Hand-over note after the visit to a group of home inspection and pest control firms.

They send people on their stomachs under houses, into attics and along large ducts. They want a radio-controlled tracked inspection robot that carries a camera there instead. We expect to sell 300 a year.

**Getting in**
- It passes a foundation vent 200 mm high and a gap 270 mm wide.
- The body is at most 360 mm long, or 600 mm with removable attachments.
- Ground clearance is at least 25 mm. Mass is at most 5 kg with battery.

**Driving**
- 0.4 m/s on level ground.
- It climbs 30 degrees with 2.3 kg on the deck.
- It must not go over backwards when a track jams.
- Two hours per battery, at about 18 W mean draw.
- Radio control and live picture to 100 m in the open.

**Seeing**
- Lit 1080p picture with 10x zoom, also recorded on board.
- View from 15 degrees below level to 65 above.

**Battery**
- The 20 V, 2 Ah slide-on tool pack that their crews own (18 V nominal, 0.45 kg), changed without tools.
- Body 75 x 110 x 27 mm, 40 mm deep over the rails. Rails 50 mm across on a 44 mm neck. Two contact slots 28 mm apart, for 0.8 mm blades.

**Abuse**
- Loose soil, glass fibre, wire ends and damp, but no standing water.
- People will snatch it up by whatever stands highest: 120 N upward. Rolling over puts 40 N sideways on the same place.

**Money**
- Build cost under $1,200, for a selling price near $3,000.

We are a small equipment builder with machining, sheet metal, welding, 3D printing and electronics assembly. Outside suppliers do plastic and rubber moulding, casting, extrusion, stamping, wire forming, gears and plating.

The designer's answer:

**Two motors that don't fit on one axle**

I start with the climb. Robot, load racks and payload may weigh 4.1 + 0.1 + 2.3 = 6.5 kg. On 30 degrees that pulls back with 6.5 x 9.81 x 0.5 = 32 N. I want a wheel large enough to put the axle well above the rubble, so I take twelve teeth at 25 mm pitch, a pitch radius of 47.75 mm. The slope then asks 0.76 N m a side. I allow 0.35 N m a side for rolling and scrubbing on level ground, a little less on the slope, add 0.01 for the shaft's seal, and reach 1.07 N m.

A 32 mm planetary gearmotor with 71:1 gives 1.2 N m continuously. On 18 V it runs free at 99 rpm and should hold about 90 under the level load: 90/60 x 2π x 0.04775 = 0.45 m/s. The driver limits each motor to 2.2 A, or about 2.5 N m.

Each motor is 85 mm long with its tags, and the tub is 147 mm wide inside, so two cannot lie end to end on one axle. Laying them lengthwise needs a bevel stage each. I put them crosswise in opposite corners instead: the right track is driven from the rear, the left from the front. The price is that the left track's return run slackens at a lower torque going forward, and the right one's in reverse.

With direct drive the axle height sets the belly. The axle is 53 mm up; less the motor's radius of 16 and 2.5 mm of floor, that leaves 34.5 mm at most. I set the floor at 31.8 mm. The axles stand 212.5 mm apart, which makes the track 29 pitches and leaves 180 mm between the motors for electronics.

**Tracks that overhang the tub**

Tracks wholly outside the 152 mm tub would still pass the 270 mm gap, but the wheel's middle would move to 28.5 mm from the gearbox face, with 1 mm between track and tub. I estimate 27 N in each run of the track, so 54 N on the shaft. The gearbox allows 140 N at 10 mm, or 1.4 N m of bending; 54 N at 28.5 mm is 1.54. I let each 50 mm track overhang the tub by 5 mm, which brings the lever to 22 mm and the bending to 1.2 N m. The lid therefore comes off only after the tracks. Knocks and the robot's weight add to this load, so bearing life needs a test.

The track is compression-moulded natural rubber with two endless polyester tapes on the pitch line. Peak pull is 2.5/0.04775 = 52 N; even with the whole 27 N on top that makes 79 N, and the tapes together take 140 N at 1 % stretch. Chevron cleats stand 4 mm high. This is the one piece whose mould I accept at this volume.

Sprocket and idler are the same wheel, milled from UHMW polyethylene plate 6.35 mm thick, so one program and fixture serve 1,200 a year. The sprocket sits on a turned aluminium hub with a D bore. The idler turns on a greased bronze bush on an 8 mm shoulder screw, which slides 5 mm each way in a slot: inward to roll the track on, outward to take up creep. Its nut block covers the slot and bears on the tub's floor, so one spanner from outside is enough.

Road wheels would add bearings in the dirt. An 8 mm acetal skid between the wheels carries the band over obstacles instead, its edges 3.7 mm proud of the two ABS debris plates that hold it. Two ribs inside the band straddle wheels and skid and keep the track on in a spin.

**A tub, a lid and little tooling**

Tub and lid are 5052 aluminium, 2.5 mm, laser-cut and folded, with welded tub corners. Together they weigh about 0.8 kg; steel of that thickness would weigh about 2.4 kg and take the robot past 5 kg. A cast or moulded body needs tools that 300 a year would carry poorly under the cost aim. The lid's rear edge folds down 12 mm, which stiffens it and sheds soil past the seam.

A bare seam and open shaft holes would still let damp into the tub. A 2 mm foam gasket lies under the lid. Steel rings round the lid screws stop it at 1 mm, so the lid still bears on metal where the rods pull. Between each motor's pilot and its drive hub there are 2.5 mm, which a greased felt washer fills, squeezed from 3 mm. I estimate its drag at 0.01 N m.

**Head, pack and hoops under 200 mm**

The pack would take 110 of the 180 mm between the motors, and each change would open the tub. It goes upside down on the rear deck, on a hollow dock sintered in nylon, whose undercut rails need no mould slides. Two tinned bronze blades meet its contacts. Clicking the pack in switches the robot on, and pulling it cuts everything.

The camera is a bought 10x block in a sheet cradle, with a lamp on each side. It needs only a tilt axis, since the robot spins on its tracks. The swinging head already reaches 174 mm above the floor; a second servo, 32 mm high, beneath it would reach 206 and miss the vent. The tilt servo lies under the camera and moves with it, its horn screwed to the fixed bracket. The moving head weighs about 0.2 kg, centred within 40 mm of the axis: 0.2 x 9.81 x 0.04 = 0.08 N m, against 0.5 rated. Near full upward tilt the camera's rear passes the pack by between 2 and 3 mm, so the dock's position matters.

Two hoops of 5.5 mm stainless rod guard the head, topping out at 176 mm, and serve as grips. Rolling over puts 40 N on one: two legs, 77 mm above their support, see 20 x 77 / 16.3 = 94 MPa, against a yield of 500. In a snatch at mid-bar only the locked front leg holds, and sees at most 120 x 43.5 / 16.3 = 320 MPa. At the bar's rear bend the same sum gives 120 x 71 / 16.3 = 523 MPa, above the yield. The hoops sit in milled aluminium bases, one lock screw each.

The largest clear patch of the lid is only about 54 mm long, ahead of the bracket, and a tall load there would stand in the camera's view. Two racks of folded 2.5 mm aluminium therefore carry the payload above the tracks, half on each side and out of the view. Each shelf is 57 x 110 mm and clears the cleats by 10 mm; a load up to 75 mm tall still passes the vent. Slots take two 25 mm hook-and-loop straps a side, which come in the box. Two M4 screws hold each rack on its hoop's base; it comes off before the track, once the hoop is drawn. If someone snatches the robot up by a load, the rack's foot sees 120 x 41 / 64 = 77 MPa, against a yield of 190.

If both tracks jam, the motors can lift the nose with 2 x 2.5 = 5.0 N m, while the weight resists with 4.1 x 9.81 x 0.106 = 4.3. So it can go over. Two removable 6 mm steel rods reach 250 mm behind the rear axle to stop it. At 20 N on a tip, the rod sees 20 x 228 / 21.2 = 215 MPa at its holder, which C45 takes. A lid screw beside each holder leads the leverage into the tub.

**Leads, assembly and service**

Board, driver, receiver and video transmitter sit on one plate between the motors. Both aerials stand outside the metal tub. Peak draw is two motors at 2.2 A plus about 1.4 A for the rest, under the 7.5 A fuse. The deck's leads pass two 14 mm holes, plugs first; slit grommets then close round them. The leads lie in loops, so the lid can rise 70 mm to be unplugged.

Motors and their felts go in first, then the inner plates, wheels, skids and outer plates, then the electronics and the gasket. The lid is built up on the bench, plugged in and screwed down. The tracks roll on after that, then racks, hoops, rods and pack.

**Check against the brief**

- Height 176 of 200 mm and width 241 of 270 mm: met.
- Length 319 of 360 mm, or 516 of 600 with rods: met.
- Clearance 31.8 mm, at least 25 asked: met.
- Mass 4.2 of 5 kg with the racks: met by estimate, to be weighed.
- Speed 0.45 m/s at 18 V: met by calculation. It falls to about 0.41 at 16.5 V, where the low-battery warning comes, and is below 0.4 from about 16.2 V to the 15.5 V cut-off. That stretch is missed and stays open: the buyer must say whether it counts, and if so the gear ratio must change.
- Slope with payload: 1.07 of 1.2 N m, with the racks' weight and the seals' drag: met by calculation. Grip is to be tested. The rods touch at a sudden rise of 17 degrees and must be drawn out above 22, so a 30 degree ramp straight off a flat floor is climbed without them.
- Payload: the two racks carry it, 11 N each against the 120 N reckoned above, strapped down and out of the view: met by calculation. A snatch by a strapped load is to be tested.
- Going over backwards: met with the rods in, since tipping over their ends takes 4.1 x 9.81 x 0.356 x cos 47° = 9.8 N m even on a 30 degree slope, against 5.0; missed without them, as on that 30 degree ramp. The board has a tilt sensor, by which the controller must cut both motors once the nose stands well past 30 degrees, early enough that its swing can't carry it over. That angle has to be worked out from the centre of mass, loaded and empty, and tried on the ramp, rods out, by jamming both tracks at full speed; it bars steeper climbs.
- Two hours: 36 Wh / 18 W = 2.0 h, with no margin, and the cut-off leaves some charge unused: not shown. The pack's usable energy is to be tested, and the mean draw brought down to fit it.
- Radio reach: to be tested.
- Picture: 1080p, 10x, lit and recorded: met at the camera. How sharp it arrives over the radio is to be tested.
- View from -20 to +75 degrees, for -15 to +65: met.
- Pack and tool-free change: it slides on by hand, and the dock suits the 50 mm rails, 44 mm neck and contacts 28 mm apart. The brief doesn't place the latch or give the rails' thickness or the contacts' depth, so the fit isn't shown until all three are measured on the crews' pack.
- Snatching and rolling: the hoop's legs hold a roll and a snatch at mid-bar. For one at the rear bend, the rear leg needs a lock screw too, or its socket's help must be worked out. The lock screw's grip at 120 N and the lid under the bases are to be tested.
- Dirt and damp: plates and grommets keep out most debris, and the gasket and the felts close the lid's seam and the shaft holes. How tight they stay is to be tested. The bushes want grease after each washing, and the robot must stay out of water.
- Cost: not costed, so the $1,200 isn't shown; parts and hours must be added up before release. Folded sheet, the shared wheel, the printed dock, the single tilt axis and bought motors, servo and driver serve it.

The model below has no angle yet at which the tilt sensor cuts the motors. That holds up its release, because a toppling robot can hit someone below it.

design.py (build123d, millimetres) builds the pieces and their assembly, and ends with product, the parts list, where each made piece names the folder of its shop programs. Its other words: bodies: what moves as one, the first standing still; joins: how the copies of a body hold; joints: a tree, each at 0 in the pose drawn; after: joints that move first; holds_by: the pair that keeps a setting, or hand, or load; couples: gears, screws, belts and cables; rolls: how it runs on the floor; cables: drawn only; order: each copy with the way it comes from, and how far; show: about six seconds of the product at work; comes_out: pulls right out; along: threaded on before the wire is fixed; carries: the load of its use; yearly: how many are made in a year; spec: the ratings, loads, sizes and flows of such a product; drives: what moves each axis; tools: tool points with their payload. Part 1 of 2:

FILE: design.py
"""Tracked crawlspace inspection robot with the zoom camera. It looks along -Y; its left side is +X."""

import math
from functools import cache

from build123d import *


UP = (Align.CENTER, Align.CENTER, Align.MIN)
DOWN = (Align.CENTER, Align.CENTER, Align.MAX)
SIDES = (-1, 1)
clear_m2, close_m3, clear_m3, clear_m4 = 2.4, 3.2, 3.4, 4.5
sink_d = 6.3  # 90 degree countersink for ISO 7046 M3
clinch_d = 4.2  # hole for M3 self-clinching nuts and standoffs
lead_in, edge_break = 0.5, 0.3

# Tracks and wheels
width = 241.3
track_w, band_t, inner_r = 50, 2.5, 46.5
teeth, links = 12, 29
track_hole_d = 11
ply_w, ply_t = 6, 0.5  # two endless polyester tapes on the pitch line carry the pull, right beside the holes, just outside the narrow rims
ply_grip = 0.2  # the pins that mould the holes hold the tapes by this much of their edges
ply_x = track_hole_d / 2 - ply_grip + ply_w / 2
guide_x, guide_w, guide_h = 5.8, 2.4, 2  # ribs that straddle wheels and skid, under the debris plates' edges
cleat_h, cleat_round, cleat_lead = 4, 7, 6.5  # a cleat's middle runs cleat_lead ahead of its hole
cleat_half = [(12, 8.5), (24.8, -6), (24.8, -9), (22.5, -9), (10.3, 4.7)]
pitch_r = inner_r + band_t / 2
pitch = 2 * math.pi * pitch_r / teeth
axle_y = (links - teeth) * pitch / 4
axle_z = inner_r + band_t + cleat_h
track_x = (width - track_w) / 2
front_phase, rear_phase = -5, -20  # degrees from the top to a tooth, forward
wheel_t, wheel_bore = 6.35, 11
band_stretch = 1.2  # the rims stand this far into the band as moulded, which tensions it
rim_r = inner_r + band_stretch
tooth_r, tooth_root_w, tooth_tip_w, tooth_fillet = 52, 6.4, 1.4, 1.6
take_up = 5  # the idler's travel each way: inward to roll the track on, outward to tension it
hub_pcd, hub_flange_d, hub_flange_t = 19, 25, 7
hub_boss_d, idler_hub_l = 15, 9
spigot_d, spigot_l, set_screw_z = wheel_bore - 0.05, 6, 4
axle_d, axle_l, axle_thread_d, axle_thread_l = 8, 20, 6, 18  # shoulder screw
washer_d, washer_t = 17, 3
thrust_d, thrust_t = 14, 1.5
bush_flange_d, bush_flange_t = 13, 1.5
bush_d, bush_bore, bush_l = wheel_bore + 0.04, 8.05, 16.7  # the press into the hub closes the bore by 0.02
nut_block_l, nut_block_t, nut_block_h, nut_block_bevel, nut_block_lift = 26, 10, 28, 3, 0.2
wheel_in, wheel_out = track_x - wheel_t / 2, track_x + wheel_t / 2

# Debris plates
guard_gap = 2  # the edges keep clear of the moulded guide ribs, which sink toward them under load
guard_short = 2  # the idler's end stands back further, since a short track draws the idler inward
guard_t, guard_r, window_d = 3, inner_r - guide_h - guard_gap, 54
guard_columns, guard_screw_dz = (-41.5, 48.5), 28  # counted toward the drive wheel
spacer_t, inner_window_d = 8, hub_flange_d + 2 * take_up + 3
skid_z, skid_tip_r, skid_window = inner_r - 0.3, 3, (74, 68)
skid_ends_r = (tooth_r + take_up + 0.5, tooth_r + 1.5)  # the ends clear the idler in its slot, and the sprocket
standoff_af, stud_l = 10, 8
guard_in, guard_out = track_x - spacer_t / 2 - guard_t, track_x + spacer_t / 2

# Tub and lid
sheet_t, thin_t = 2.5, 1.5  # both are bent at an inside radius of one thickness
tub_l, tub_w, clearance, deck_z = 257, 152, 31.8, 78.5
gasket_t, gasket_end_w, stop_d = 1, 4, 6  # 2 mm foam, squeezed to the height of the stop rings round the lid screws
tub_h = deck_z - sheet_t - gasket_t - clearance
flange_w, corner_gap, corner_relief = 17, 0.2, 1.3
side_l, side_bend_l = tub_l - 2 * (sheet_t + corner_gap), tub_l - 2 * (2 * sheet_t + corner_relief)
side_clip = (side_l - side_bend_l) / 2
axle_slot = (axle_thread_d + 2 * take_up, axle_thread_d + 0.4)  # sets the track's tension
tie_screws = [(s * 65.5, 120) for s in SIDES]  # beside the rod holders: they take the rods' leverage into the tub
lid_screws = [(s * 63.5, y) for s in SIDES for y in (-77.5, 0, 77.5)] + tie_screws
lid_corner_r = 2
lip_h = 12  # the lid's rear edge is folded down, which stiffens it between the holders and sheds soil past the seam
grommet_hole_d, grommet_lip_d, grommet_flange_d, grommet_t = 14, 14.8, 17, 1.5  # every plug of the deck's leads passes the hole
head_leads = {"camera": (-3.4, 1.8, 2.4), "servo": (3.6, -0.4, 2.4), "right lamp": (-1, -2.6, 1.8), "left lamp": (1, 2.8, 1.8)}  # place in the grommet and diameter
pack_leads = [(s * 2.5, 0, 2) for s in SIDES]
standoff_l = guard_in - tub_w / 2

# Gearmotors: 32 mm planetary face, four M3 on a 26 circle, 6 mm shaft with a flat
gearbox_d, gearbox_l, can_d, can_l = 32, 34, 31, 47
motor_pcd, pilot_d, pilot_l = 26, 16, 2
shaft_d, shaft_l, shaft_flat, shaft_flat_l = 6, 26, 2.5, 21
motor_tag_y, motor_tag_l = 10, 4
drive_hub_x = tub_w / 2 - sheet_t + shaft_l - shaft_flat_l - lead_in  # the hub's D bore stops on the step at the end of the flat
drive_hub_l = wheel_in - drive_hub_x
seal_x = tub_w / 2 - sheet_t + pilot_l  # a greased felt washer is squeezed between the motor's pilot and the hub

# Hoops, rear rods and their blocks
head_y, hoop_x = -44.5, 48.75
hoop_d, hoop_span, hoop_top_z, hoop_corner, hoop_bend_r = 5.5, 87, 173.5, 16, 9
base_l, base_w, base_h, base_corner_r, base_chamfer = 111, 19, 18.5, 4, 0.8
boss_h, collar_d, rib_l, rib_w, rib_x, rib_corner_r = 0.7, 10, 58, 3.6, 4.1, 1.2
socket_d, socket_mouth_d, socket_floor, lock_z = 5.7, 7.6, 4, 10.5
socket_slot_l = 7  # the front socket locates the hoop; under its round mouth the rear one is a slot, which takes the scatter of the bent span
base_screw_y, m4_depth = 25, 10
holder_x, holder_y, holder_w, holder_l, holder_h = 55.5, 97, 12.5, 31.5, 21
holder_toe, holder_slope_l, holder_lock_y = 5.5, 17, 24
holder_outline = [(0, 0), (holder_l, 0), (holder_l, holder_h), (holder_slope_l, holder_h), (0, holder_toe)]
holder_screws_y, holder_tap = (9, 24), 7
rod_d, rod_l, rod_droop, rod_z, rod_in = 6, 245, 3, 12, 9  # rod_z and rod_in count from under the lock screw
rod_bore, rod_end_r = 6.2, 2
rack_in, rack_step, rack_out, rack_h = 6.5, 12.5, 70, 21  # counted from the hoop's plane; the shelf clears the cleats by 10
rack_l, rack_foot_l, rack_corner_r = 110, 70, 6  # the foot fits between the hoop's legs
rack_screw_y, rack_tap = 12, 8
strap_slot, strap_grid = (27, 4), (44, 60)

# Camera head
tilt_y, tilt_z, tilt_down, tilt_up = -33, 103, 20, 75
bracket_w, bracket_l, bracket_h, bracket_clip = 56, 59, 45, 13
bracket_hole_d, bracket_screw_xy = 15, 9.5
horn_d, horn_t, horn_pcd, horn_hole_d = 20, 2.5, 15, 7
pivot_d, pivot_play, pivot_end_play, pivot_flange_d, pivot_flange_t = 6, 0.05, 0.5, 8, 0.6
servo_l, servo_w, servo_h, servo_back = 40, 20, 32.2, 10  # standard servo; its shaft stands servo_back from the end
servo_ear_x, servo_ear_t, servo_ear_l = -10, 2.5, 7
servo_spacer_l, servo_tap = 2.5, 8
servo_seams = (-4, 10.5)  # between gear cover, middle case and base
servo_screws = [(y, z) for y in (-27.5, 7.5) for z in (-7.5, 7.5)]  # its own four case screws, changed for longer ones
camera_w, camera_h, camera_l, camera_bevel, cover_bevel = 34, 41.5, 49, 5.5, 3
camera_y, camera_gap = -43, 3  # the head's sizes count from the tilt axis
lens_d, lens_glass_d, lens_out = 25, 20.5, 3
cradle_w, cradle_h, cradle_l, cradle_y, cradle_corner_r = 37.2, 42, 48, -44, 2
cheek_flat_l, cheek_drop = 16, 12
cheek_z = servo_w / 2 + cradle_h
cheek_top = [(cradle_y, cheek_z), (cradle_y + cheek_flat_l, cheek_z), (cradle_y + cradle_l, cheek_z - cheek_drop)]
camera_z = servo_w / 2 + thin_t + camera_gap
camera_screws = [(y, 23) for y in (-27, -1)]
foot_x, foot_y = 10.5, -39.5
camera_tap = 7
pivot_plate_y, pivot_plate_z = (-31, 11), (-11, 26.5)
lamp_d, lamp_z, lamp_y, lamp_l, emitter_d = 12.2, 36.3, -43, 14, 7.5
clip_t, clip_w, clip_y, clip_screw_z = 1, 9.5, -35, 48
lamp_x = cradle_w / 2 + clip_t + lamp_d / 2

# Battery and dock: 20 V slide-on tool pack. The pack's sizes count from the front edge of its base
dock_y, disc_d = 57.5, 86
disc_hole_d = 52
battery_y, battery_z, battery_tilt = 24, 129.5, 10  # pushed home, the pack stays clear of the tilting camera
battery_w, battery_l, battery_t, battery_front_r, battery_rear_r = 75, 110, 27, 13, 19
battery_edge_r, battery_seam_z, battery_screw_x, battery_screws_y = 8, -18.5, 19, (3.5, 98)
tower_w, tower_y, tower_z, rail_w, rail_t = 44, (18, 104), -40, 50, 5
latch_w, latch_y, pawl_l, pawl_h, latch_travel = 20, 66, 6, 2.5, 3
dock_w, dock_front, dock_rear, dock_play = 60, -31, 43, 0.3
dock_top_y, dock_step, dock_rib_y = (4, 78), 10, (-13, -7, -1, 37)
dock_window, dock_window_depth = ((22, 6), (22, 20)), 3
dock_wall, dock_floor_t, dock_screw_xy = 2, 7.5, 22.5
blade_x, blade_y, blade_w, blade_t, blade_h, blade_foot, blade_screw = 14, 29, 10, 0.8, 9, 10, 6
blade_bend_r, blade_clip, blade_play = 2 * blade_t, 2, 0.3
blade_land, blade_bevel = 0.3, 15  # the edges that meet the pack
pack_slot = [(3.2, 0), (1.6, 2.5), (1.6, 7), (blade_t, 9), (blade_t, 13), (1.6, 14), (1.6, 21)]  # width and depth from the mouth, with the sprung jaws as the blade spreads them
lug_t, lug_l, lug_barrel_d = 0.6, 9, 3
insert_d, insert_l = 4, 5
dock_lead_y = 74.5

# Antenna: SMA bulkhead, 1/4-36
antenna_x, antenna_y, antenna_d, antenna_top_z = 50.5, 87, 7.6, 134
mast_w, mast_h, mast_foot, mast_foot_t = 15, 13, 17, 2
sma_d, sma_hole_d, sma_nut_t, sma_l = 6.35, 6.5, 2.5, 23

# Control aerial: reverse-polarity SMA bulkhead in the rear wall, behind the pack
aerial_x, aerial_z, aerial_sma_l, aerial_out, aerial_h = 18, 59, 11, 9, 43

# Electronics
post_l = 6
tray_w, tray_l = 108, 172
tray_screws = [(a * 47, b * 80) for a in SIDES for b in SIDES]
tray_z = clearance + post_l
board_z = tray_z + post_l
board_at, board_w, board_l, board_t = (0, -44), 92, 60, 1.6
board_holes = [(a * 41, b * 25) for a in SIDES for b in SIDES]
sensor_at = (20, -10)  # on the board
driver_at, driver_w, driver_l, driver_terminal_y = (-20, 35), 59, 75, 24
driver_holes = [(a * 25.5, b * 33.5) for a in SIDES for b in SIDES]
driver_terminals = (-16.5, 0, 16.5)  # left motor, supply, right motor
receiver_at, receiver_holes = (32, 21), [(0, s * 27) for s in SIDES]
sender_at, sender_holes = (32, 66), [(s * 17, 0) for s in SIDES]
unit_screws = [(x + u, y + v) for (x, y), holes in ((board_at, board_holes), (driver_at, driver_holes), (receiver_at, receiver_holes), (sender_at, sender_holes)) for u, v in holes]
plug_h, power_pin_hole = 10, {"Power": 1.8, "Feed": 1.7}
series = {"XT30": (5, 0.2, 5.2, 7, 15, 15), "JST VH": (3.96, 0, 8.5, 9.4, 16.5, 10), "JST XH": (2.5, 2.5, 5.8, 7, plug_h, 3), "JST PH": (2, 1.9, 4.5, 6, 8, 2),
          "coded terminal block": (7.62, 0, 8, 7, 11, 12)}  # pitch, length beyond the pitches, width, socket's height, mated height, amperes
kinds = {"Power": ("XT30", 2), "Feed": ("JST VH", 2), "Two pin": ("JST XH", 2), "Three pin": ("JST XH", 3), "Four pin": ("JST XH", 4), "Five pin": ("JST PH", 5),
         "Six pin": ("JST XH", 6), "Serial": ("JST PH", 3), "Terminal": ("coded terminal block", 2)}  # series and ways
# No two sockets are alike but the lamps', and pin 1 is the return on all
sockets = {"J1": ("Power", -30, 23), "J2": ("Feed", -15, 23), "J3": ("Five pin", 0, -6), "J4": ("Three pin", 8, 4), "J5": ("Two pin", -6, 4),
           "J6": ("Two pin", -2, 12), "J7": ("Four pin", 22, 24), "J8": ("Six pin", 34, 15), "J9": ("Serial", 4, 24)}


def level(z):
    return Plane.XY.offset(z)


def across(x):
    return Plane.YZ.offset(x)


def facing(y):
    """A plane at y, with X to the right and Z up; it extrudes toward -Y."""
    return Plane.XZ.offset(-y)


def block(xs, ys, zs, mode=Mode.ADD):
    """A box between two values along each axis."""
    with Locations((sum(xs) / 2, sum(ys) / 2, sum(zs) / 2)):
        return Box(*(abs(b - a) for a, b in (xs, ys, zs)), mode=mode)


def circle_of(pcd, count=4, start=45):
    return [(pcd / 2 * math.cos(math.radians(start + k * 360 / count)), pcd / 2 * math.sin(math.radians(start + k * 360 / count))) for k in range(count)]


def turned(*outline):
    """A round piece from its half section, as (radius, z)."""
    with BuildPart() as piece:
        with BuildSketch(Plane.XZ):
            Polygon(*outline, align=None)
        revolve(axis=Axis.Z)
    return piece.part


def channel(w, h, t):
    """The section of a bent U of outside width w and height h, standing on y = 0."""
    with BuildSketch() as section:
        with Locations((0, h)):
            RectangleRounded(w, 2 * h, 2 * t)
            RectangleRounded(w - 2 * t, 2 * (h - t), t, mode=Mode.SUBTRACT)
        Rectangle(w, h, align=(Align.CENTER, Align.MIN), mode=Mode.INTERSECT)
    return section.sketch


# ---------------------------------------------------------------- Chassis

@cache
def make_tub():
    """Folded box whose four corner seams and bend reliefs are closed by TIG."""
    t, zone = sheet_t, 2 * sheet_t
    long_u, cross_u = channel(tub_l, tub_h, t), channel(tub_w, tub_h - zone, t)
    with BuildSketch() as rim:
        with Locations((0, tub_h / 2)):
            RectangleRounded(tub_w, tub_h, zone)
            RectangleRounded(tub_w - 2 * t, tub_h - 2 * t, t, mode=Mode.SUBTRACT)
        with Locations((0, tub_h)):
            Rectangle(tub_w - 2 * flange_w, tub_h, mode=Mode.SUBTRACT)
        Rectangle(tub_w, 2 * zone, mode=Mode.SUBTRACT)
    with BuildPart() as tub:
        # Side walls, with return flanges for the lid from end wall to end wall
        extrude(Plane.XZ * rim.sketch, amount=side_l / 2, both=True)
        chamfer(tub.edges().filter_by(Axis.X).group_by(Axis.Z)[0], side_clip)
        extrude(Plane.XZ * cross_u, amount=side_bend_l / 2, both=True)
        # Floor, and the end walls, whose bends run the whole width
        extrude(Plane.YZ * long_u, amount=tub_w / 2 - zone, both=True)
        with BuildSketch(Plane.YZ):
            add(long_u)
            Rectangle(tub_l - 2 * zone, 2 * tub_h, mode=Mode.SUBTRACT)
        extrude(amount=tub_w / 2, both=True)
        # Motor face, idler slot and stud holes: the left wall is the right one turned round
        for s in SIDES:
            with BuildSketch(Plane((s * tub_w / 2, 0, axle_z - clearance), (0, -s, 0), (s, 0, 0))):
                with Locations((axle_y, 0)):
                    Circle(pilot_d / 2 + 0.1)
                    with Locations(*circle_of(motor_pcd)):
                        Circle(clear_m3 / 2)
                with Locations((-axle_y, 0)):
                    SlotOverall(*axle_slot)
                with Locations(*[(y, 0) for y in guard_columns]):
                    Circle(1.5)
            extrude(amount=-t, mode=Mode.SUBTRACT)
        with BuildSketch(facing(tub_l / 2)), Locations((aerial_x, aerial_z - clearance)):
            Circle(sma_hole_d / 2)
        extrude(amount=t, mode=Mode.SUBTRACT)
        with Locations(*tray_screws), Locations((0, 0, t)):
            Hole(clinch_d / 2, t)
        with Locations(*lid_screws), Locations((0, 0, tub_h)):
            Hole(clinch_d / 2, t)
    return tub.part


base_screws = [(s * hoop_x, head_y + k * base_screw_y) for s in SIDES for k in SIDES]
holder_screws = [(s * holder_x, holder_y + y) for s in SIDES for y in holder_screws_y]
bracket_screws = [(a * bracket_screw_xy, head_y + b * bracket_screw_xy) for a in SIDES for b in SIDES]
dock_screws = [(a * dock_screw_xy, dock_y + b * dock_screw_xy) for a in SIDES for b in SIDES]
grommets = [(0, head_y), (0, dock_lead_y)]


@cache
def make_lid():
    """It lies on the gasket and its stop rings; its rear lip hangs over the seam."""
    t, rear = sheet_t, tub_l / 2
    with BuildPart() as lid:
        with BuildSketch() as plan:
            Rectangle(tub_w, tub_l)
            fillet(plan.vertices().group_by(Axis.Y)[0], lid_corner_r)
            for places, d in ((base_screws, clear_m4), (holder_screws + dock_screws, clear_m3), (bracket_screws, clinch_d),
                              (grommets, grommet_hole_d), ([(antenna_x, antenna_y)], sma_hole_d)):
                with Locations(*places):
                    Circle(d / 2, mode=Mode.SUBTRACT)
        extrude(amount=t)
        # Lip
        with BuildSketch(Plane.YZ), Locations((rear, -t)):
            Circle(2 * t)
            Circle(t, mode=Mode.SUBTRACT)
            Rectangle(2 * t, 2 * t, align=Align.MIN, mode=Mode.INTERSECT)
            with Locations((t, 0)):
                Rectangle(t, lip_h - 2 * t, align=(Align.MIN, Align.MAX))
        extrude(amount=tub_w / 2, both=True)
        with Locations(level(t)), Locations(*lid_screws):
            CounterSinkHole(clear_m3 / 2, sink_d / 2, counter_sink_angle=90)
    return lid.part


@cache
def make_gasket():
    """Foam frame between the lid and the tub's rim and flanges, drawn as squeezed"""
    with BuildPart() as gasket:
        with BuildSketch():
            RectangleRounded(tub_w, tub_l, lid_corner_r)
            Rectangle(tub_w - 2 * flange_w, tub_l - 2 * gasket_end_w, mode=Mode.SUBTRACT)
            with Locations(*lid_screws):
                Circle(stop_d / 2, mode=Mode.SUBTRACT)
        extrude(amount=gasket_t)
    return gasket.part


@cache
def make_tray():
    """Electronics plate between the motors"""
    with BuildPart() as tray:
        with BuildSketch():
            RectangleRounded(tray_w, tray_l, 4)
            with Locations(*tray_screws):
                Circle(clear_m3 / 2, mode=Mode.SUBTRACT)
            with Locations(*unit_screws):
                Circle(clinch_d / 2, mode=Mode.SUBTRACT)
        extrude(amount=sheet_t)
    return tray.part


# ---------------------------------------------------------------- Running gear

def on_track(s):
    """The plane on the band's pitch line, s forward from the top of the front wheel: y along the band, z outward."""
    half = math.pi * pitch_r + 2 * axle_y
    lap, s = divmod(s % (2 * half), half)
    way, a, run = 1 - 2 * lap, min(s / pitch_r, math.pi), max(s - math.pi * pitch_r, 0)
    out = Vector(0, -math.sin(a), math.cos(a)) * way
    return Plane(Vector(0, (run - axle_y) * way, 0) + out * pitch_r, (-1, 0, 0), out)


@cache
def make_track_ply():
    """Endless woven tape, moulded into the band"""
    with BuildPart() as ply:
        with BuildSketch(Plane.YZ):
            SlotCenterToCenter(2 * axle_y, 2 * pitch_r + ply_t)
            SlotCenterToCenter(2 * axle_y, 2 * pitch_r - ply_t, mode=Mode.SUBTRACT)
        extrude(amount=ply_w / 2, both=True)
    return ply.part


@cache
def make_track():
    """Endless rubber band with chevron cleats, a hole for a tooth between each two, and two guide ribs inside."""
    holes, ply = [math.radians(front_phase) * pitch_r + k * pitch for k in range(links)], make_track_ply()
    with BuildPart() as crown:
        with BuildSketch(Plane.YZ):
            SlotCenterToCenter(2 * axle_y, 2 * axle_z)
        extrude(amount=track_w / 2 + 0.3, both=True)
        fillet([e for f in crown.faces().filter_by(Axis.X) for e in f.edges()], cleat_round)
    with BuildPart() as track:
        with BuildSketch(*[on_track(s + cleat_lead).offset(-0.4) for s in holes]):
            Polygon(*[(-u, v) for u, v in cleat_half], *cleat_half[::-1], align=None)
        extrude(amount=band_t + cleat_h)
        add(crown.part, mode=Mode.INTERSECT)
        with BuildSketch(Plane.YZ):
            SlotCenterToCenter(2 * axle_y, 2 * (inner_r + band_t))
            SlotCenterToCenter(2 * axle_y, 2 * inner_r, mode=Mode.SUBTRACT)
        extrude(amount=track_w / 2, both=True)
        with BuildSketch(*[across(s * guide_x) for s in SIDES]):
            SlotCenterToCenter(2 * axle_y, 2 * inner_r)
            SlotCenterToCenter(2 * axle_y, 2 * (inner_r - guide_h), mode=Mode.SUBTRACT)
        extrude(amount=guide_w / 2, both=True)
        with Locations(*[on_track(s).offset(band_t) for s in holes]):
            Cylinder(track_hole_d / 2, 2 * band_t + guide_h, align=DOWN, mode=Mode.SUBTRACT)
        with GridLocations(2 * ply_x, 0, 2, 1):
            add(ply, mode=Mode.SUBTRACT)
    return track.part


@cache
def make_wheel():
    """Sprocket and idler alike."""
    root = math.sqrt(rim_r ** 2 - (tooth_root_w / 2) ** 2)
    with BuildPart() as wheel:
        with BuildSketch() as outline:
            Circle(rim_r)
            with PolarLocations(0, teeth):
                Polygon((root, -tooth_root_w / 2), (tooth_r, -tooth_tip_w / 2), (tooth_r, tooth_tip_w / 2), (root, tooth_root_w / 2), align=None)
            fillet([v for v in outline.vertices() if abs(math.hypot(v.X, v.Y) - rim_r) < 0.01], tooth_fillet)
        extrude(amount=wheel_t)
        with Locations(level(wheel_t)):
            CounterSinkHole(wheel_bore / 2, wheel_bore / 2 + edge_break, counter_sink_angle=90)
            with Locations(*circle_of(hub_pcd)):
                CounterSinkHole(clear_m3 / 2, sink_d / 2, counter_sink_angle=90)
    return wheel.part


@cache
def make_drive_hub():
    """Its D bore takes the torque and stops on the shaft's step, where a set screw keeps it; its spigot centres the wheel."""
    bore, boss, flange, spigot, c = shaft_flat, hub_boss_d / 2, hub_flange_d / 2, spigot_d / 2, lead_in
    mouth = shaft_d / 2 + c
    back, face, end = drive_hub_l - hub_flange_t, drive_hub_l, drive_hub_l + spigot_l
    blank = turned((bore, mouth - bore), (mouth, 0), (boss - c, 0), (boss, c), (boss, back), (flange - c, back), (flange, back + c), (flange, face - c), (flange - c, face),
                   (spigot, face), (spigot, end - c), (spigot - c, end), (mouth, end), (bore, end - mouth + bore))
    with BuildPart() as hub:
        add(blank)
        with BuildSketch():
            Circle(shaft_d / 2)
            with Locations((shaft_flat + shaft_d / 2, 0)):
                Rectangle(shaft_d, shaft_d, mode=Mode.SUBTRACT)
        extrude(amount=end, mode=Mode.SUBTRACT)
        with Locations(level(drive_hub_l)), Locations(*circle_of(hub_pcd)):
            Hole(1.5, hub_flange_t)
        with Locations(Plane((0, 0, set_screw_z), z_dir=(1, 0, 0))):
            Cylinder(2, hub_boss_d, align=UP, mode=Mode.SUBTRACT)
    return hub.part


@cache
def make_idler_hub():
    """Holds the bush and carries the wheel"""
    bore, r, h, c = wheel_bore / 2, hub_flange_d / 2, idler_hub_l, lead_in
    blank = turned((bore, c), (bore + c, 0), (r - c, 0), (r, c), (r, h - c), (r - c, h), (bore + c, h), (bore, h - c))
    with BuildPart() as hub:
        add(blank)
        with Locations(level(idler_hub_l)), Locations(*circle_of(hub_pcd)):
            Hole(1.5, idler_hub_l)
    return hub.part


@cache
def make_bush():
    """Centres the wheel on its hub, and runs on the axle bolt's ground shoulder with 0.04 to 0.09 of play."""
    r, b, f, c = bush_d / 2, bush_bore / 2, bush_flange_d / 2, edge_break
    return turned((b, c - bush_l), (b + c, -bush_l), (r - c, -bush_l), (r, c - bush_l), (r, 0), (f, 0), (f, bush_flange_t), (b + c, bush_flange_t), (b, bush_flange_t - c))


nut_block_z = clearance + sheet_t + nut_block_lift - axle_z
nut_block_section = [(nut_block_z + u, v) for u, v in ((0, -nut_block_t), (nut_block_h, -nut_block_t), (nut_block_h, 0), (nut_block_bevel, 0), (0, -nut_block_bevel))]


@cache
def make_nut_block():
    """The idler's nut: it covers the slot and slides along the tub's floor, which keeps it from turning, so that the track is tensioned from outside"""
    with BuildPart() as nut:
        with BuildSketch(Plane.XZ):
            Polygon(*nut_block_section, align=None)
        extrude(amount=nut_block_l / 2, both=True)
        Hole(axle_thread_d / 2, nut_block_t)
    return nut.part


guard_screws = [(y, k * guard_screw_dz) for y in guard_columns for k in (-1, 0, 1)]


def debris_plate(window):
    with BuildPart() as plate:
        with BuildSketch():
            with Locations((guard_short / 2, 0)):
                SlotCenterToCenter(2 * axle_y - guard_short, 2 * guard_r)
            with Locations((-axle_y, 0), (axle_y, 0)):
                Circle(window / 2, mode=Mode.SUBTRACT)
            with Locations(*guard_screws):
                Circle(clear_m3 / 2, mode=Mode.SUBTRACT)
        extrude(amount=guard_t)
    return plate.part


@cache
def make_inner_plate():
    """Keeps wire and insulation out of the track from the tub's side"""
    return debris_plate(inner_window_d)


@cache
def make_outer_plate():
    blank = debris_plate(window_d)
    with BuildPart() as plate:
        add(blank)
        with Locations(level(guard_t)), Locations(*guard_screws):
            CounterSinkHole(clear_m3 / 2, sink_d / 2, counter_sink_angle=90)
    return plate.part


@cache
def make_plate_spacer():
    """Fills the room between the debris plates from wheel to wheel. Its edges stand proud of them, as skids for the band"""
    with BuildPart() as spacer:
        with BuildSketch() as outline:
            Rectangle(2 * axle_y, 2 * skid_z)
            for s, r in zip(SIDES, skid_ends_r):
                with Locations((s * axle_y, 0)):
                    Circle(r, mode=Mode.SUBTRACT)
            fillet([v for v in outline.vertices() if abs(v.Y) > skid_z - 0.01], skid_tip_r)
            with Locations((sum(guard_columns) / 2, 0)):
                RectangleRounded(*skid_window, 8, mode=Mode.SUBTRACT)
            with Locations(*guard_screws):
                Circle(clear_m3 / 2, mode=Mode.SUBTRACT)
        extrude(amount=spacer_t)
    return spacer.part


@cache
def make_plate_standoff():
    """Hexagon pillar from the tub's wall to the debris plates, tapped M3 through"""
    with BuildPart() as pillar:
        with BuildSketch():
            RegularPolygon(standoff_af / 2, 6, major_radius=False)
            Circle(1.5, mode=Mode.SUBTRACT)
        extrude(amount=standoff_l)
    return pillar.part


# ---------------------------------------------------------------- Deck fittings

@cache
def make_hoop():
    y, top = hoop_span / 2, hoop_top_z - deck_z - socket_floor
    with BuildPart() as hoop:
        with BuildLine(Plane.YZ) as path:
            FilletPolyline((-y, 0), (-y, top - hoop_corner), (hoop_corner - y, top), (y - hoop_corner, top), (y, top - hoop_corner), (y, 0), radius=hoop_bend_r)
        with BuildSketch(), Locations((0, -y)):
            Circle(hoop_d / 2)
        sweep(path=path.line)
        chamfer(hoop.edges().group_by(Axis.Z)[0], lead_in)
    return hoop.part


@cache
def make_hoop_base():
    with BuildPart() as base:
        with BuildSketch():
            RectangleRounded(base_w, base_l, base_corner_r)
        extrude(amount=base_h)
        chamfer(base.edges().group_by(Axis.Z)[-1], base_chamfer)
        with BuildSketch(level(base_h)):
            with GridLocations(0, hoop_span, 1, 2):
                Circle(collar_d / 2)
            with GridLocations(2 * rib_x, 0, 2, 1):
                RectangleRounded(rib_w, rib_l, rib_corner_r)
        extrude(amount=boss_h)
        with Locations(level(base_h + boss_h)), GridLocations(0, hoop_span, 1, 2):
            CounterSinkHole(socket_d / 2, socket_mouth_d / 2, base_h + boss_h - socket_floor, 90)
        with BuildSketch(level(socket_floor)), Locations((0, hoop_span / 2)):
            SlotOverall(socket_slot_l, socket_d, rotation=90)
        extrude(amount=base_h + boss_h - socket_floor, mode=Mode.SUBTRACT)
        with Locations(Plane((0, -base_l / 2, lock_z), z_dir=(0, 1, 0))):
            Cylinder(2.5, (base_l - hoop_span) / 2, align=UP, mode=Mode.SUBTRACT)
        with GridLocations(0, 2 * base_screw_y, 1, 2):
            Cylinder(2, m4_depth, align=UP, mode=Mode.SUBTRACT)
        with Locations(level(base_h)), GridLocations(0, 2 * rack_screw_y, 1, 2):
            Hole(2, rack_tap)
    return base.part


rod_way = Vector(0, math.cos(math.radians(rod_droop)), -math.sin(math.radians(rod_droop)))
rod_start = Vector(0, holder_lock_y, rod_z) - rod_way * rod_in


@cache
def make_rod_holder():
    with BuildPart() as holder:
        with BuildSketch(Plane.YZ):
            Polygon(*holder_outline, align=None)
        extrude(amount=holder_w / 2, both=True)
        with Locations(Plane(rod_start, z_dir=rod_way)):
            Cylinder(rod_bore / 2, holder_l, align=UP, mode=Mode.SUBTRACT)
        with Locations((0, holder_lock_y, rod_z)):
            Cylinder(2.5, holder_h, align=UP, mode=Mode.SUBTRACT)
        with Locations(*[(0, y) for y in holder_screws_y]):
            Cylinder(1.5, holder_tap, align=UP, mode=Mode.SUBTRACT)
    return holder.part


@cache
def make_rear_rod():
    with BuildPart() as rod:
        Cylinder(rod_d / 2, rod_l, align=UP)
        fillet(rod.edges().sort_by(Axis.Z)[-1], rod_end_r)
        chamfer(rod.edges().sort_by(Axis.Z)[0], lead_in)
    return rod.part


@cache
def make_rack():
    """Folded shelf above the track for half the payload; its foot is screwed onto the hoop's base, and +X points outward."""
    t, a, h = sheet_t, rack_step, rack_h
    with BuildPart() as rack:
        with BuildSketch(Plane.XZ) as section:
            Polygon((-rack_in, 0), (a, 0), (a, h - t), (rack_out, h - t), (rack_out, h), (a - t, h), (a - t, t), (-rack_in, t), align=None)
            for x, z, r in ((a - t, t, t), (a, h - t, t), (a, 0, 2 * t), (a - t, h, 2 * t)):
                fillet(section.vertices().sort_by_distance((x, z, 0))[0], r)
        extrude(amount=rack_l / 2, both=True)
        fillet(rack.edges().filter_by(Axis.Z).group_by(Axis.X)[-1], rack_corner_r)
        for s in SIDES:
            block((-rack_in - 1, a + 1), (s * rack_foot_l / 2, s * (rack_l / 2 + 1)), (-1, 2 * t), Mode.SUBTRACT)
        with Locations(level(t)), GridLocations(0, 2 * rack_screw_y, 1, 2):
            Hole(clear_m4 / 2, t)
        with BuildSketch(level(h)), Locations(((a + rack_out) / 2, 0)), GridLocations(*strap_grid, 2, 2):
            SlotOverall(*strap_slot, rotation=90)
        extrude(amount=-t, mode=Mode.SUBTRACT)
    return rack.part


@cache
def make_antenna_base():
    with BuildPart() as base:
        with BuildSketch():
            RectangleRounded(mast_foot, mast_foot, 1.5)
        extrude(amount=mast_foot_t)
        with BuildSketch():
            RectangleRounded(mast_w, mast_w, 1.5)
        extrude(amount=mast_h)
        chamfer(base.edges().group_by(Axis.Z)[-1], 1)
        with Locations(level(mast_h)):
            CounterSinkHole(sma_hole_d / 2 + 0.1, sma_hole_d / 2 + lead_in, counter_sink_angle=90)
    return base.part


@cache
def make_dock_plate():
    with BuildPart() as disc:
        with BuildSketch():
            Circle(disc_d / 2)
            Circle(disc_hole_d / 2, mode=Mode.SUBTRACT)
            with GridLocations(2 * dock_screw_xy, 2 * dock_screw_xy, 2, 2):
                Circle(clear_m3 / 2, mode=Mode.SUBTRACT)
        extrude(amount=sheet_t)
    return disc.part


on_dock = Pos(0, battery_y - dock_y, battery_z - deck_z - sheet_t) * Rot(battery_tilt, 0, 0)  # the pack's place on the dock
floor_z = tower_z - dock_play
blade_z = floor_z - dock_floor_t


def slanted(y, z):
    """A point of the pack's side view in the dock's."""
    p = (on_dock * Pos(0, y, z)).position
    return p.Y, p.Z


@cache
def make_dock():
    """Hollow wedge with the tool side of the pack's rails, the latch's notch and the blades' slots."""
    p, top, wall = dock_play, -battery_t - dock_play, dock_wall
    nose, tail = (slanted(y, top) for y in dock_top_y)
    slot_y = (blade_y - blade_w / 2 - blade_play, blade_y + blade_w / 2 + blade_play)
    with BuildPart() as slide:
        block((-tower_w / 2 - p, tower_w / 2 + p), (tower_y[0] - p, battery_l), (floor_z, 0))
        block((-rail_w / 2 - p, rail_w / 2 + p), (tower_y[0] - p, battery_l), (floor_z, tower_z + rail_t + p))
        with BuildSketch(level(floor_z)), Locations((0, dock_top_y[1])):
            Polygon((-rail_w / 2, -4), (rail_w / 2, -4), (rail_w / 2 + 1.5, 2), (-rail_w / 2 - 1.5, 2), align=None)
        extrude(amount=rail_t + 2 * p + lead_in)
        block((-latch_w / 2 - p, latch_w / 2 + p), (latch_y - p, latch_y + pawl_l + p), (floor_z - pawl_h - p, floor_z))
        for s in SIDES:
            block((s * (blade_x - blade_t / 2 - blade_play), s * (blade_x + blade_t / 2 + blade_play)), slot_y, (blade_z - 1, floor_z))
            block((s * (blade_x - 2.5), s * blade_x), slot_y, (blade_z - 1, blade_z + 2))
            with Locations((s * (blade_x - blade_screw), blade_y, blade_z)):
                Cylinder(insert_d / 2, insert_l + 1, align=UP)
    with BuildPart() as pads:
        block((-blade_x - wall - 1, blade_x + wall + 1), (slot_y[0] - wall, slot_y[1] + wall), (blade_z, floor_z))
        block((-latch_w / 2 - wall, latch_w / 2 + wall), (latch_y - wall, dock_top_y[1]), (floor_z - pawl_h - wall, floor_z))
    (window_y, window_z), (window_l, window_h) = dock_window
    with BuildPart() as room:
        with BuildSketch(Plane.YZ):
            Polygon((dock_front + wall + 1, -1), (dock_rear - wall - 1, -1), slanted(dock_top_y[1] - wall - 1, floor_z - wall), slanted(tower_y[0] - p - wall, floor_z - wall),
                    slanted(tower_y[0] - p - wall, top - wall), slanted(dock_top_y[0] + wall + 1, top - wall), (nose[0] + wall + 1, dock_step + 1), (dock_front + wall + 1, dock_step - wall), align=None)
        extrude(amount=dock_w / 2 - wall - 1, both=True)
        add(on_dock * pads.part, mode=Mode.SUBTRACT)
        with GridLocations(2 * dock_screw_xy, 2 * dock_screw_xy, 2, 2):
            Box(9, 9, 2 * battery_t, mode=Mode.SUBTRACT)
        with Locations((0, window_y)), GridLocations(dock_w, 0, 2, 1):
            Box(2 * (dock_window_depth + wall), window_l + 2 * wall, 2 * battery_t, mode=Mode.SUBTRACT)
    with BuildPart() as dock:
        with BuildSketch(Plane.YZ):
            Polygon((dock_front, 0), (dock_rear, 0), (tail[0] + 2, tail[1] - 16), tail, nose, (nose[0], dock_step + 4), (dock_front, dock_step), align=None)
        extrude(amount=dock_w / 2, both=True)
        fillet([e for e in dock.edges() if abs(e.center().X) > dock_w / 2 - 0.1 and e.center().Y < nose[0] + 0.1], 3)
        for s in SIDES:
            with BuildSketch(across(s * dock_w / 2)), Locations((window_y, window_z)):
                RectangleRounded(window_l, window_h, 3)
            extrude(amount=dock_window_depth, both=True, mode=Mode.SUBTRACT)
            with BuildSketch(across(s * dock_w / 2)):
                for y in dock_rib_y:
                    with Locations((y, 11 + y / 10)):
                        SlotOverall(17 + y / 6, 2.5, rotation=90 + battery_tilt / 2)
            extrude(amount=1, both=True, mode=Mode.SUBTRACT)
        add([room.part, on_dock * slide.part], mode=Mode.SUBTRACT)
        with GridLocations(2 * dock_screw_xy, 2 * dock_screw_xy, 2, 2):
            Cylinder(insert_d / 2, insert_l + 1.5, align=UP, mode=Mode.SUBTRACT)
    return dock.part


@cache
def make_blade():
    """Battery contact: its foot is screwed under the dock's floor"""
    t, r, top = blade_t, blade_bend_r, dock_floor_t + blade_h
    with BuildPart() as blade:
        with BuildSketch(Plane.XZ) as section:
            Polygon((t / 2, top), (-t / 2, top), (-t / 2, 0), (-blade_foot, 0), (-blade_foot, -t), (t / 2, -t), align=None)
            fillet(section.vertices().sort_by_distance((-t / 2, 0, 0))[0], r)
            fillet(section.vertices().sort_by_distance((t, -2 * t, 0))[0], r + t)
        extrude(amount=blade_w / 2, both=True)
        chamfer(blade.edges().filter_by(Axis.X).group_by(Axis.Z)[-1], blade_clip)
        with BuildSketch(level(dock_floor_t)):
            for a, b in ((a, b) for a in SIDES for b in SIDES):
                Polygon((a * blade_land / 2, b * blade_w / 2), (a * t, b * blade_w / 2), (a * t, b * (blade_w / 2 - (t - blade_land / 2) / math.tan(math.radians(blade_bevel)))), align=None)
        extrude(amount=blade_h, dir=(0, 0, 1), mode=Mode.SUBTRACT)
        with Locations((-blade_screw, 0)):
            Hole(close_m3 / 2)
    return blade.part


# ---------------------------------------------------------------- Camera head

@cache
def make_tilt_bracket():
    u, y, c = channel(bracket_w, bracket_h, sheet_t), bracket_l / 2, bracket_clip
    axis = (tilt_y - head_y, tilt_z - deck_z)
    with BuildPart() as bracket:
        extrude(Plane.XZ * u, amount=y, both=True)
        with BuildSketch(Plane.YZ):
            Polygon((-y, 0), (y, 0), (y, bracket_h - c), (y - c, bracket_h), (c - y, bracket_h), (-y, bracket_h - c), align=None)
        extrude(amount=bracket_w, both=True, mode=Mode.INTERSECT)
        with BuildSketch(Plane.YZ), Locations(axis):
            Circle(pivot_d / 2)
        extrude(amount=bracket_w, mode=Mode.SUBTRACT)
        with BuildSketch(Plane.YZ), Locations(axis):
            Circle(horn_hole_d / 2)
            with GridLocations(horn_pcd, 0, 2, 1):
                Circle(clear_m2 / 2)
        extrude(amount=-bracket_w, mode=Mode.SUBTRACT)
        with Locations(level(sheet_t)):
            Hole(bracket_hole_d / 2, sheet_t)
            with GridLocations(2 * bracket_screw_xy, 2 * bracket_screw_xy, 2, 2):
                Hole(clear_m3 / 2, sheet_t)
    return bracket.part


@cache
def make_cradle():
    """Channel round the camera; its origin lies on the tilt axis."""
    u = channel(cradle_w, cradle_h, thin_t)
    with BuildPart() as cradle:
        extrude(Pos(0, 0, servo_w / 2) * (facing(cradle_y) * u), amount=cradle_l, dir=(0, 1, 0))
        with BuildSketch(Plane.YZ) as cheek:
            Polygon((cradle_y + cradle_l, 0), *cheek_top[::-1], (cradle_y, 0), align=None)
            fillet(cheek.vertices(), cradle_corner_r)
        extrude(amount=cradle_w, both=True, mode=Mode.INTERSECT)
        with BuildSketch(Plane.YZ):
            with Locations(*camera_screws):
                Circle(clear_m2 / 2)
            with Locations((clip_y, clip_screw_z)):
                Circle(clear_m3 / 2)
        extrude(amount=cradle_w, both=True, mode=Mode.SUBTRACT)
        with Locations(*[(s * foot_x, foot_y, servo_w / 2 + thin_t) for s in SIDES]):
            Hole(clear_m2 / 2, thin_t)
    return cradle.part


@cache
def make_pivot_plate():
    """Hangs on the cradle's left cheek, and carries the servo and the pivot."""
    (y0, y1), (z0, z1) = pivot_plate_y, pivot_plate_z
    with BuildPart() as plate:
        with BuildSketch():
            with Locations(((y0 + y1) / 2, (z0 + z1) / 2)):
                RectangleRounded(y1 - y0, z1 - z0, 3)
            Circle(clinch_d / 2, mode=Mode.SUBTRACT)
            with Locations(*servo_screws, *camera_screws):
                Circle(clear_m2 / 2, mode=Mode.SUBTRACT)
        extrude(amount=thin_t)
    return plate.part


pivot_seat_x = cradle_w / 2 + thin_t
pivot_l = bracket_w / 2 + pivot_end_play - pivot_seat_x


@cache
def make_pivot_sleeve():
    """Clamped to the pivot plate; turns in the bracket's left cheek."""
    r, bore, top = (pivot_d - pivot_play) / 2, close_m3 / 2, pivot_l + pivot_flange_t
    return turned((bore, 0), (r - edge_break, 0), (r, edge_break), (r, pivot_l), (pivot_flange_d / 2, pivot_l), (pivot_flange_d / 2, top), (bore, top))


@cache
def make_board():
    """Fuse, main switch, supplies, lamp switch, and the controller between receiver, driver, servo and camera"""
    with BuildPart() as board:
        with BuildSketch():
            RectangleRounded(board_w, board_l, 3)
            with Locations(*board_holes):
                Circle(1.6, mode=Mode.SUBTRACT)
            for kind, x, y in (sockets["J1"], sockets["J2"]):
                with Locations((x, y)), GridLocations(pin_pitch(kind), 0, 2, 1):
                    Circle(power_pin_hole[kind] / 2, mode=Mode.SUBTRACT)
        extrude(amount=board_t)
    return board.part


# ---------------------------------------------------------------- Bought units

@cache
def make_tilt_sensor():
    """Accelerometer and gyroscope in one chip"""
    with BuildPart() as chip:
        Box(3, 2.5, 0.9, align=UP)
    return chip.part


@cache
def make_gearmotor():
    """Planetary gearbox, motor can with its vents, and two solder tags; the shaft points along +Z"""
    back = -gearbox_l - can_l
    with BuildPart() as motor:
        Cylinder(gearbox_d / 2, gearbox_l, align=DOWN)
        Cylinder(can_d / 2, -back, align=DOWN)
        fillet(motor.edges().sort_by(Axis.Z)[0], 1.5)
        Cylinder(pilot_d / 2, pilot_l, align=UP)
        chamfer(motor.edges().sort_by(Axis.Z)[-1], 0.3)
        with Locations((0, 0, -7), (0, 0, 5 - gearbox_l)):
            Torus(gearbox_d / 2, 0.3, mode=Mode.SUBTRACT)
        with Locations((0, 0, back + 12)), PolarLocations(can_d / 2, 4, 45):
            Box(4, 8, 4, mode=Mode.SUBTRACT)
        with Locations((0, 0, back)):
            Cylinder(5, 3, align=DOWN)
            with GridLocations(0, 2 * motor_tag_y, 1, 2):
                Box(3, 1, motor_tag_l, align=DOWN)
        with Locations((0, 0, pilot_l)):
            Hole(shaft_d / 2, 12 + pilot_l)
        with Locations(*circle_of(motor_pcd)):
            Hole(1.5, 6)
    return motor.part


@cache
def make_motor_shaft():
    with BuildPart() as shaft:
        with Locations((0, 0, -12)):
            Cylinder(shaft_d / 2 - 0.01, shaft_l + 12, align=UP)
        chamfer(shaft.edges().sort_by(Axis.Z)[-1], lead_in)
        block((shaft_flat, shaft_d), (-shaft_d, shaft_d), (shaft_l - shaft_flat_l, shaft_l), Mode.SUBTRACT)
    return shaft.part


horn_x = -bracket_w / 2 + sheet_t


@cache
def make_servo():
    """Case of the tilt servo, which tilts with the camera; its shaft points along -X."""
    mid, x = servo_back - servo_l / 2, servo_h / 2
    with BuildPart() as servo:
        with BuildSketch(across(-x)), Locations((mid, 0)):
            RectangleRounded(servo_l, servo_w, 1.5)
        extrude(amount=servo_h)
        with BuildSketch(*[across(seam) for seam in servo_seams]), Locations((mid, 0)):
            Rectangle(servo_l, servo_w)
            RectangleRounded(servo_l - 0.5, servo_w - 0.5, 1.25, mode=Mode.SUBTRACT)
        extrude(amount=0.3, mode=Mode.SUBTRACT)
        with BuildSketch(across(servo_ear_x)), Locations((mid, 0)):
            RectangleRounded(servo_l + 2 * servo_ear_l, servo_w - 2, 2)
            with GridLocations(48, 10, 2, 2):
                Circle(2.1, mode=Mode.SUBTRACT)
            with GridLocations(servo_l + 2 * servo_ear_l, 10, 2, 2):
                Rectangle(4, 2.4, mode=Mode.SUBTRACT)
        extrude(amount=servo_ear_t)
        with BuildSketch(across(-x)), Locations((-6, 0)):
            SlotOverall(30, servo_w - 2)
        extrude(amount=-3)
        with BuildSketch(across(-x)):
            Circle(6.5)
        extrude(amount=-5)
        for d, end in ((2.2, servo_seams[0]), (2, servo_seams[0] - servo_tap)):
            with BuildSketch(across(x)), Locations(*servo_screws):
                Circle(d / 2)
            extrude(amount=end - x, mode=Mode.SUBTRACT)
        with BuildSketch(across(-x - 5)):
            Circle(3)
        extrude(amount=8, mode=Mode.SUBTRACT)
    return servo.part


@cache
def make_servo_horn():
    """The 25-tooth spline with its round horn."""
    with BuildPart() as horn:
        for d, length in ((horn_d, horn_t), (9, 4.2), (5.95, 12)):
            with BuildSketch(across(horn_x)):
                Circle(d / 2)
            extrude(amount=length)
        with BuildSketch(across(horn_x)), GridLocations(horn_pcd, 0, 2, 1):
            Circle(1)
        extrude(amount=horn_t, mode=Mode.SUBTRACT)
        with BuildSketch(across(horn_x)):
            Circle(2.8)
        extrude(amount=1, mode=Mode.SUBTRACT)
    return horn.part


lens_z = camera_z + camera_h / 2
camera_top = camera_z + camera_h
cover_tab_y = (-20, -10)  # the cover's tabs hook into the block


def camera_section(inset=0.0, bevel=camera_bevel):
    with BuildSketch() as section:
        with Locations((0, lens_z)):
            Rectangle(camera_w - 2 * inset, camera_h - 2 * inset)
        chamfer(section.vertices(), bevel - inset * (2 - math.sqrt(2)))
    return section.sketch


@cache
def make_camera_cover():
    """The bright sheet over the top of the zoom block."""
    outer, inner = camera_section(0, cover_bevel), camera_section(0.6, cover_bevel)
    with BuildPart() as cover:
        extrude(facing(camera_y + 2.5) * outer, amount=camera_l - 2.5, dir=(0, 1, 0))
        extrude(facing(camera_y) * inner, amount=camera_l, dir=(0, 1, 0), mode=Mode.SUBTRACT)
        block((-camera_w, camera_w), (camera_y, camera_y + camera_l), (0, camera_top - camera_bevel), Mode.SUBTRACT)
        for s in SIDES:
            block((s * (camera_w / 2 - 4), s * camera_w / 2), cover_tab_y, (camera_top - camera_bevel - 0.6, camera_top - camera_bevel))
            with Locations((s * (camera_w / 2 - cover_bevel), camera_y + 2.5, camera_top)):
                Box(3, 3, 2 * cover_bevel, rotation=(0, 0, 45), mode=Mode.SUBTRACT)
        with Locations((0, camera_y + camera_l / 2, camera_top)):
            Hole(0.4, 1)
            with GridLocations(14.6, 20, 2, 2), GridLocations(0, 5, 1, 2):
                Hole(0.9, 1)
    return cover.part

@cache
def make_camera():
    """10x zoom block with its recorder: front plate, lens ring, zoom lead screw with its spring, and rear plugs."""
    outer, inner, rear = camera_section(), camera_section(0.6), camera_y + camera_l
    with BuildPart() as camera:
        extrude(facing(camera_y) * outer, amount=camera_l, dir=(0, 1, 0))
        block((-camera_w, camera_w), (camera_y + 2, rear), (camera_top - camera_bevel, camera_top), Mode.SUBTRACT)
        extrude(facing(camera_y + 8) * inner, amount=camera_l - 8, dir=(0, 1, 0))
        with BuildSketch(facing(camera_y + 8)), Locations((5.5, camera_top - 1)):
            SlotOverall(13, 7, rotation=90)
        extrude(amount=8, mode=Mode.SUBTRACT)
        with BuildSketch(across(-camera_w / 2 + 1)), Locations((camera_y + 7.5, camera_top - 4.5)):
            Circle(0.9)
        extrude(amount=camera_w - 2)
        with Locations((6.5, camera_y + 6.5, camera_top - 4.5)), GridLocations(1.2, 0, 3, 1):
            Box(0.4, 4, 5)
        block((-3.9, -3.5), (camera_y, camera_y + 0.4), (camera_z, camera_top), Mode.SUBTRACT)
        # Front plate's screws: the upper head stands proud, the lower is sunk
        with BuildSketch(facing(camera_y)), Locations((0, lens_z + 14.5)):
            Circle(1.9)
        extrude(amount=0.8)
        with BuildSketch(facing(camera_y)), Locations((0, lens_z - 16.5)):
            Circle(1.9)
            Circle(1.6, mode=Mode.SUBTRACT)
        extrude(amount=-0.5, mode=Mode.SUBTRACT)
        with BuildSketch(facing(camera_y)), Locations((0, lens_z - 16.5), (0, lens_z + 14.5)):
            Rectangle(2, 0.5, rotation=45)
            Rectangle(0.5, 2, rotation=45)
        extrude(amount=0.8, both=True, mode=Mode.SUBTRACT)
        with BuildSketch(facing(camera_y + 1)), Locations((0, lens_z)):
            Circle(lens_d / 2)
        extrude(amount=lens_out + 1)
        chamfer(camera.edges().sort_by(Axis.Y)[0], 0.8)
        with BuildSketch(facing(camera_y - 0.6)), Locations((0, lens_z)), PolarLocations(lens_d / 2, 40):  # knurled rim
            Rectangle(0.4, 0.4, rotation=45)
        extrude(amount=lens_out, mode=Mode.SUBTRACT)
        with BuildSketch(facing(camera_y - lens_out)), Locations((0, lens_z)):
            Circle(lens_glass_d / 2)
        extrude(amount=-lens_out - 1, mode=Mode.SUBTRACT)
        with BuildSketch(facing(camera_y - 0.5)), Locations((0, lens_z)):
            Circle(lens_glass_d / 2 + 0.5)
            Circle(lens_glass_d / 2 - 1, mode=Mode.SUBTRACT)
        extrude(amount=0.8)
        with BuildSketch(facing(camera_y + 1)), Locations((0, lens_z)):
            Circle(6.5)
        extrude(amount=-4, mode=Mode.SUBTRACT)
        block((-9, 5), (rear, rear + 3), (camera_z + 6, camera_z + 11))
        block((1.5, 7.5), (rear, rear + 2), (camera_top - 6, camera_top + 0.3))
        block((-6, 6), (rear - 2, rear), (lens_z + 4, lens_z + 5.2), Mode.SUBTRACT)  # microSD slot
        for s in SIDES:
            block((s * (camera_w / 2 - 4), s * camera_w / 2), cover_tab_y, (camera_top - camera_bevel - 0.6, camera_top - camera_bevel), Mode.SUBTRACT)
            with BuildSketch(across(s * camera_w / 2)):
                with Locations(*camera_screws):
                    Circle(1)
                with Locations((clip_y, clip_screw_z)):
                    Circle(1.5)
            extrude(amount=-s * camera_tap, mode=Mode.SUBTRACT)
            with Locations((s * foot_x, foot_y, camera_z)):
                Cylinder(1, camera_tap, align=UP, mode=Mode.SUBTRACT)
    return camera.part


@cache
def make_lens():
    with BuildPart() as lens:
        with BuildSketch(Plane.XZ):
            with BuildLine():
                Polyline((lens_glass_d / 2, 1.5), (lens_glass_d / 2, 0), (0, 0), (0, 3))
                RadiusArc((0, 3), (7, 2), 25)
                Polyline((7, 2), (7, 1.5), (lens_glass_d / 2, 1.5))
            make_face()
        revolve(axis=Axis.Z)
    return lens.part


@cache
def make_lamp():
    """Aluminium body of an LED bolt lamp; it shines along +Z."""
    r, e = lamp_d / 2, emitter_d / 2
    return turned((0, 0.6), (e + 0.5, 0.6), (e + 0.5, 1.2), (e, 1.2), (e, 2), (e + 0.8, 2), (e + 1.1, 1.6), (e + 1.1, 0), (r - 0.4, 0), (r, -0.4), (r, -lamp_l), (3, -lamp_l), (3, -lamp_l - 7), (0, -lamp_l - 7))


@cache
def make_emitter():
    e = emitter_d / 2
    return turned((0, 0.6), (e + 0.5, 0.6), (e + 0.5, 1.2), (e, 1.2), (e, 1.9), (e - 0.5, 2.2), (0, 2.2))


@cache
def make_lamp_clip():
    """Nylon P-clip about the lamp's axis; its tabs lie against the cheek on -X."""
    r, top = lamp_d / 2 + clip_t, clip_screw_z - lamp_z
    with BuildPart() as clip:
        with BuildSketch(Plane.XZ) as section:
            Circle(r)
            with Locations((-r, 0)):
                Rectangle(2 * clip_t, top + clip_w / 2, align=Align.MIN)
            fillet(section.vertices().sort_by_distance((2 * clip_t - r, r, 0))[0], 1.5)
            Circle(lamp_d / 2, mode=Mode.SUBTRACT)
        extrude(amount=clip_w / 2, both=True)
        fillet(clip.edges().filter_by(Axis.X).group_by(Axis.Z)[-1], clip_w / 2 - 0.5)
        with BuildSketch(Plane.YZ), Locations((0, top)):
            Circle(clear_m3 / 2)
        extrude(amount=-r, mode=Mode.SUBTRACT)
    return clip.part


@cache
def battery_shell():
    """The pack's outside, base up, and the room that its lower housing takes."""
    with BuildPart() as shell:
        with BuildSketch() as plan:
            Rectangle(battery_w, battery_l, align=(Align.CENTER, Align.MIN))
            fillet(plan.vertices().group_by(Axis.Y)[0], battery_front_r)
            fillet(plan.vertices().group_by(Axis.Y)[-1], battery_rear_r)
        extrude(amount=-battery_t)
        fillet(shell.edges().group_by(Axis.Z)[-1], battery_edge_r)
        chamfer(shell.edges().group_by(Axis.Z)[0], 3.5)
        # A flute runs down each side of the front screws' bosses, through both mouldings
        with BuildSketch(), Locations((0, -0.6)), GridLocations(2 * battery_screw_x, 0, 2, 1), GridLocations(8.4, 0, 2, 1):
            Circle(1.8)
        extrude(amount=-battery_t, mode=Mode.SUBTRACT)
    with BuildPart() as lower:
        with BuildSketch(Plane.YZ):
            Polygon((-1, -45), (battery_l + 1, -45), (battery_l + 1, -13), (battery_l - 9, -13), (battery_l - 15, battery_seam_z), (14, battery_seam_z), (10, -14), (-1, -14), align=None)
        extrude(amount=battery_w, both=True)
        block((-13, 13), (-1, 6), (-22, -14), Mode.SUBTRACT)
    return shell.part, lower.part


@cache
def make_battery_base():
    """Black moulding of the pack, with label recesses, belt slot, panels, ribs, flutes, screws in their wells, and the charge gauge."""
    (shell, lower), r, well = battery_shell(), battery_edge_r, -7
    screws = [(s * battery_screw_x, y) for s in SIDES for y in battery_screws_y]
    with BuildPart() as base:
        add(shell)
        add(lower, mode=Mode.SUBTRACT)
        # Label recess, and the shallow panels round the belt slot
        with BuildSketch():
            with Locations((0, 35)):
                RectangleRounded(58, 50, 1.5)
            with Locations((0, 73)), GridLocations(54, 0, 2, 1):
                Rectangle(4, 22)
            with Locations((0, 65)), GridLocations(9.4, 0, 5, 1):
                Rectangle(4.6, 6)
        extrude(amount=-0.6, mode=Mode.SUBTRACT)
        block((-22.5, 22.5), (69, 81), (-5, 0), Mode.SUBTRACT)
        # Ribs and stepped shoulders at the rear
        for x0, x1, drop in ((1.5, 6.5, 3.5), (9.5, 14.5, 3.5), (20.5, 27.5, 3), (27.5, 38, 6)):
            with BuildSketch(*[across(s * (x0 + x1) / 2) for s in SIDES]):
                Polygon((85, 0), (battery_l - 5, -drop), (battery_l, -drop - 4.5), (battery_l, 1), (85, 1), align=None)
            extrude(amount=(x1 - x0) / 2, both=True, mode=Mode.SUBTRACT)
        # Flutes round the front edge
        with BuildSketch(*[across((k + 0.5) * 7.5) for k in range(-4, 4)]), Locations((r, -r)):
            Rectangle(r + 1, r + 1, align=(Align.MAX, Align.MIN))
            Circle(r - 0.7, mode=Mode.SUBTRACT)
        extrude(amount=1.5, both=True, mode=Mode.SUBTRACT)
        with BuildSketch(level(well)), Locations(*screws):
            SlotOverall(10, 6.5, rotation=90)
        extrude(amount=-well, mode=Mode.SUBTRACT)
        with Locations(*[(x, y, well) for x, y in screws]):
            Cone(2.6, 2, 1.7, align=UP)
        with BuildSketch(level(well + 1.7)), Locations(*screws):
            RegularPolygon(1.1, 6)
        extrude(amount=-1.2, mode=Mode.SUBTRACT)
        # Charge gauge: a raised pad with its button and three lamps
        with BuildSketch(facing(1)), Locations((0, -15.5)):
            RectangleRounded(25, 12.5, 2)
        extrude(amount=2.2)
        with BuildSketch(facing(-1.2)):
            with Locations((-6, -16.5)):
                RectangleRounded(9, 7, 1.2)
                RectangleRounded(7.4, 5.4, 0.6, mode=Mode.SUBTRACT)
            with Locations((5.5, -16.5)), GridLocations(3.5, 0, 3, 1):
                SlotOverall(4.5, 1.4, rotation=90)
        extrude(amount=-0.6, mode=Mode.SUBTRACT)
        # Side labels and finger grips
        for s in SIDES:
            with BuildSketch(across(s * battery_w / 2)), Locations((44, -12.5)):
                RectangleRounded(58, 10, 2)
            extrude(amount=0.6, both=True, mode=Mode.SUBTRACT)
            with BuildSketch(across(s * battery_w / 2)), Locations((85, -12.5)), GridLocations(4, 0, 5, 1):
                SlotOverall(10, 2, rotation=90)
            extrude(amount=1.1, both=True, mode=Mode.SUBTRACT)
    return base.part


@cache
def make_battery_top():
    """Yellow moulding of the pack, with the rails, the flared contact slots and the latch's pocket."""
    shell, lower = battery_shell()
    with BuildPart() as top:
        add(shell)
        add(lower, mode=Mode.INTERSECT)
        with BuildSketch(Plane.YZ):
            Polygon((tower_y[0], -battery_t), (tower_y[0], tower_z), (tower_y[1] - 10, tower_z), (tower_y[1], -battery_t), align=None)
        extrude(amount=tower_w / 2, both=True)
        block((-rail_w / 2, rail_w / 2), (tower_y[0], dock_top_y[1]), (tower_z, tower_z + rail_t))
        block((-latch_w / 2 - 0.1, latch_w / 2 + 0.1), (latch_y - 0.1, battery_l), (tower_z, tower_z + 6 + latch_travel), Mode.SUBTRACT)
        for s in SIDES:
            with BuildSketch(level(tower_z)), Locations((s * blade_x, tower_y[0])):
                Polygon(*[(w / 2, y) for w, y in pack_slot], *[(-w / 2, y) for w, y in pack_slot[::-1]], align=None)
            extrude(amount=blade_h + 1, mode=Mode.SUBTRACT)
    return top.part


@cache
def make_battery_latch():
    """The pack's sprung pawl with its thumb button"""
    z, end = tower_z, tower_y[1] - 4
    with BuildPart() as latch:
        with BuildSketch(Plane.YZ):
            Polygon((latch_y, z), (latch_y + pawl_l - 1.5, z - pawl_h), (latch_y + pawl_l, z - pawl_h), (latch_y + pawl_l, z), (end - 14, z), (end - 12, z - 2), (end - 5, z - 2), (end, z + 6), (latch_y, z + 6), align=None)
        extrude(amount=latch_w / 2, both=True)
    return latch.part


@cache
def make_antenna():
    top = antenna_top_z - deck_z - mast_h - sma_nut_t
    with BuildPart() as antenna:
        Cylinder(antenna_d / 2, top, align=UP)
        fillet(antenna.edges().sort_by(Axis.Z)[-1], 3.3)
        with Locations((0, 0, top - 10)):
            Torus(antenna_d / 2, 0.25, mode=Mode.SUBTRACT)
        Cylinder(sma_d / 2, 6, align=UP, mode=Mode.SUBTRACT)
    return antenna.part
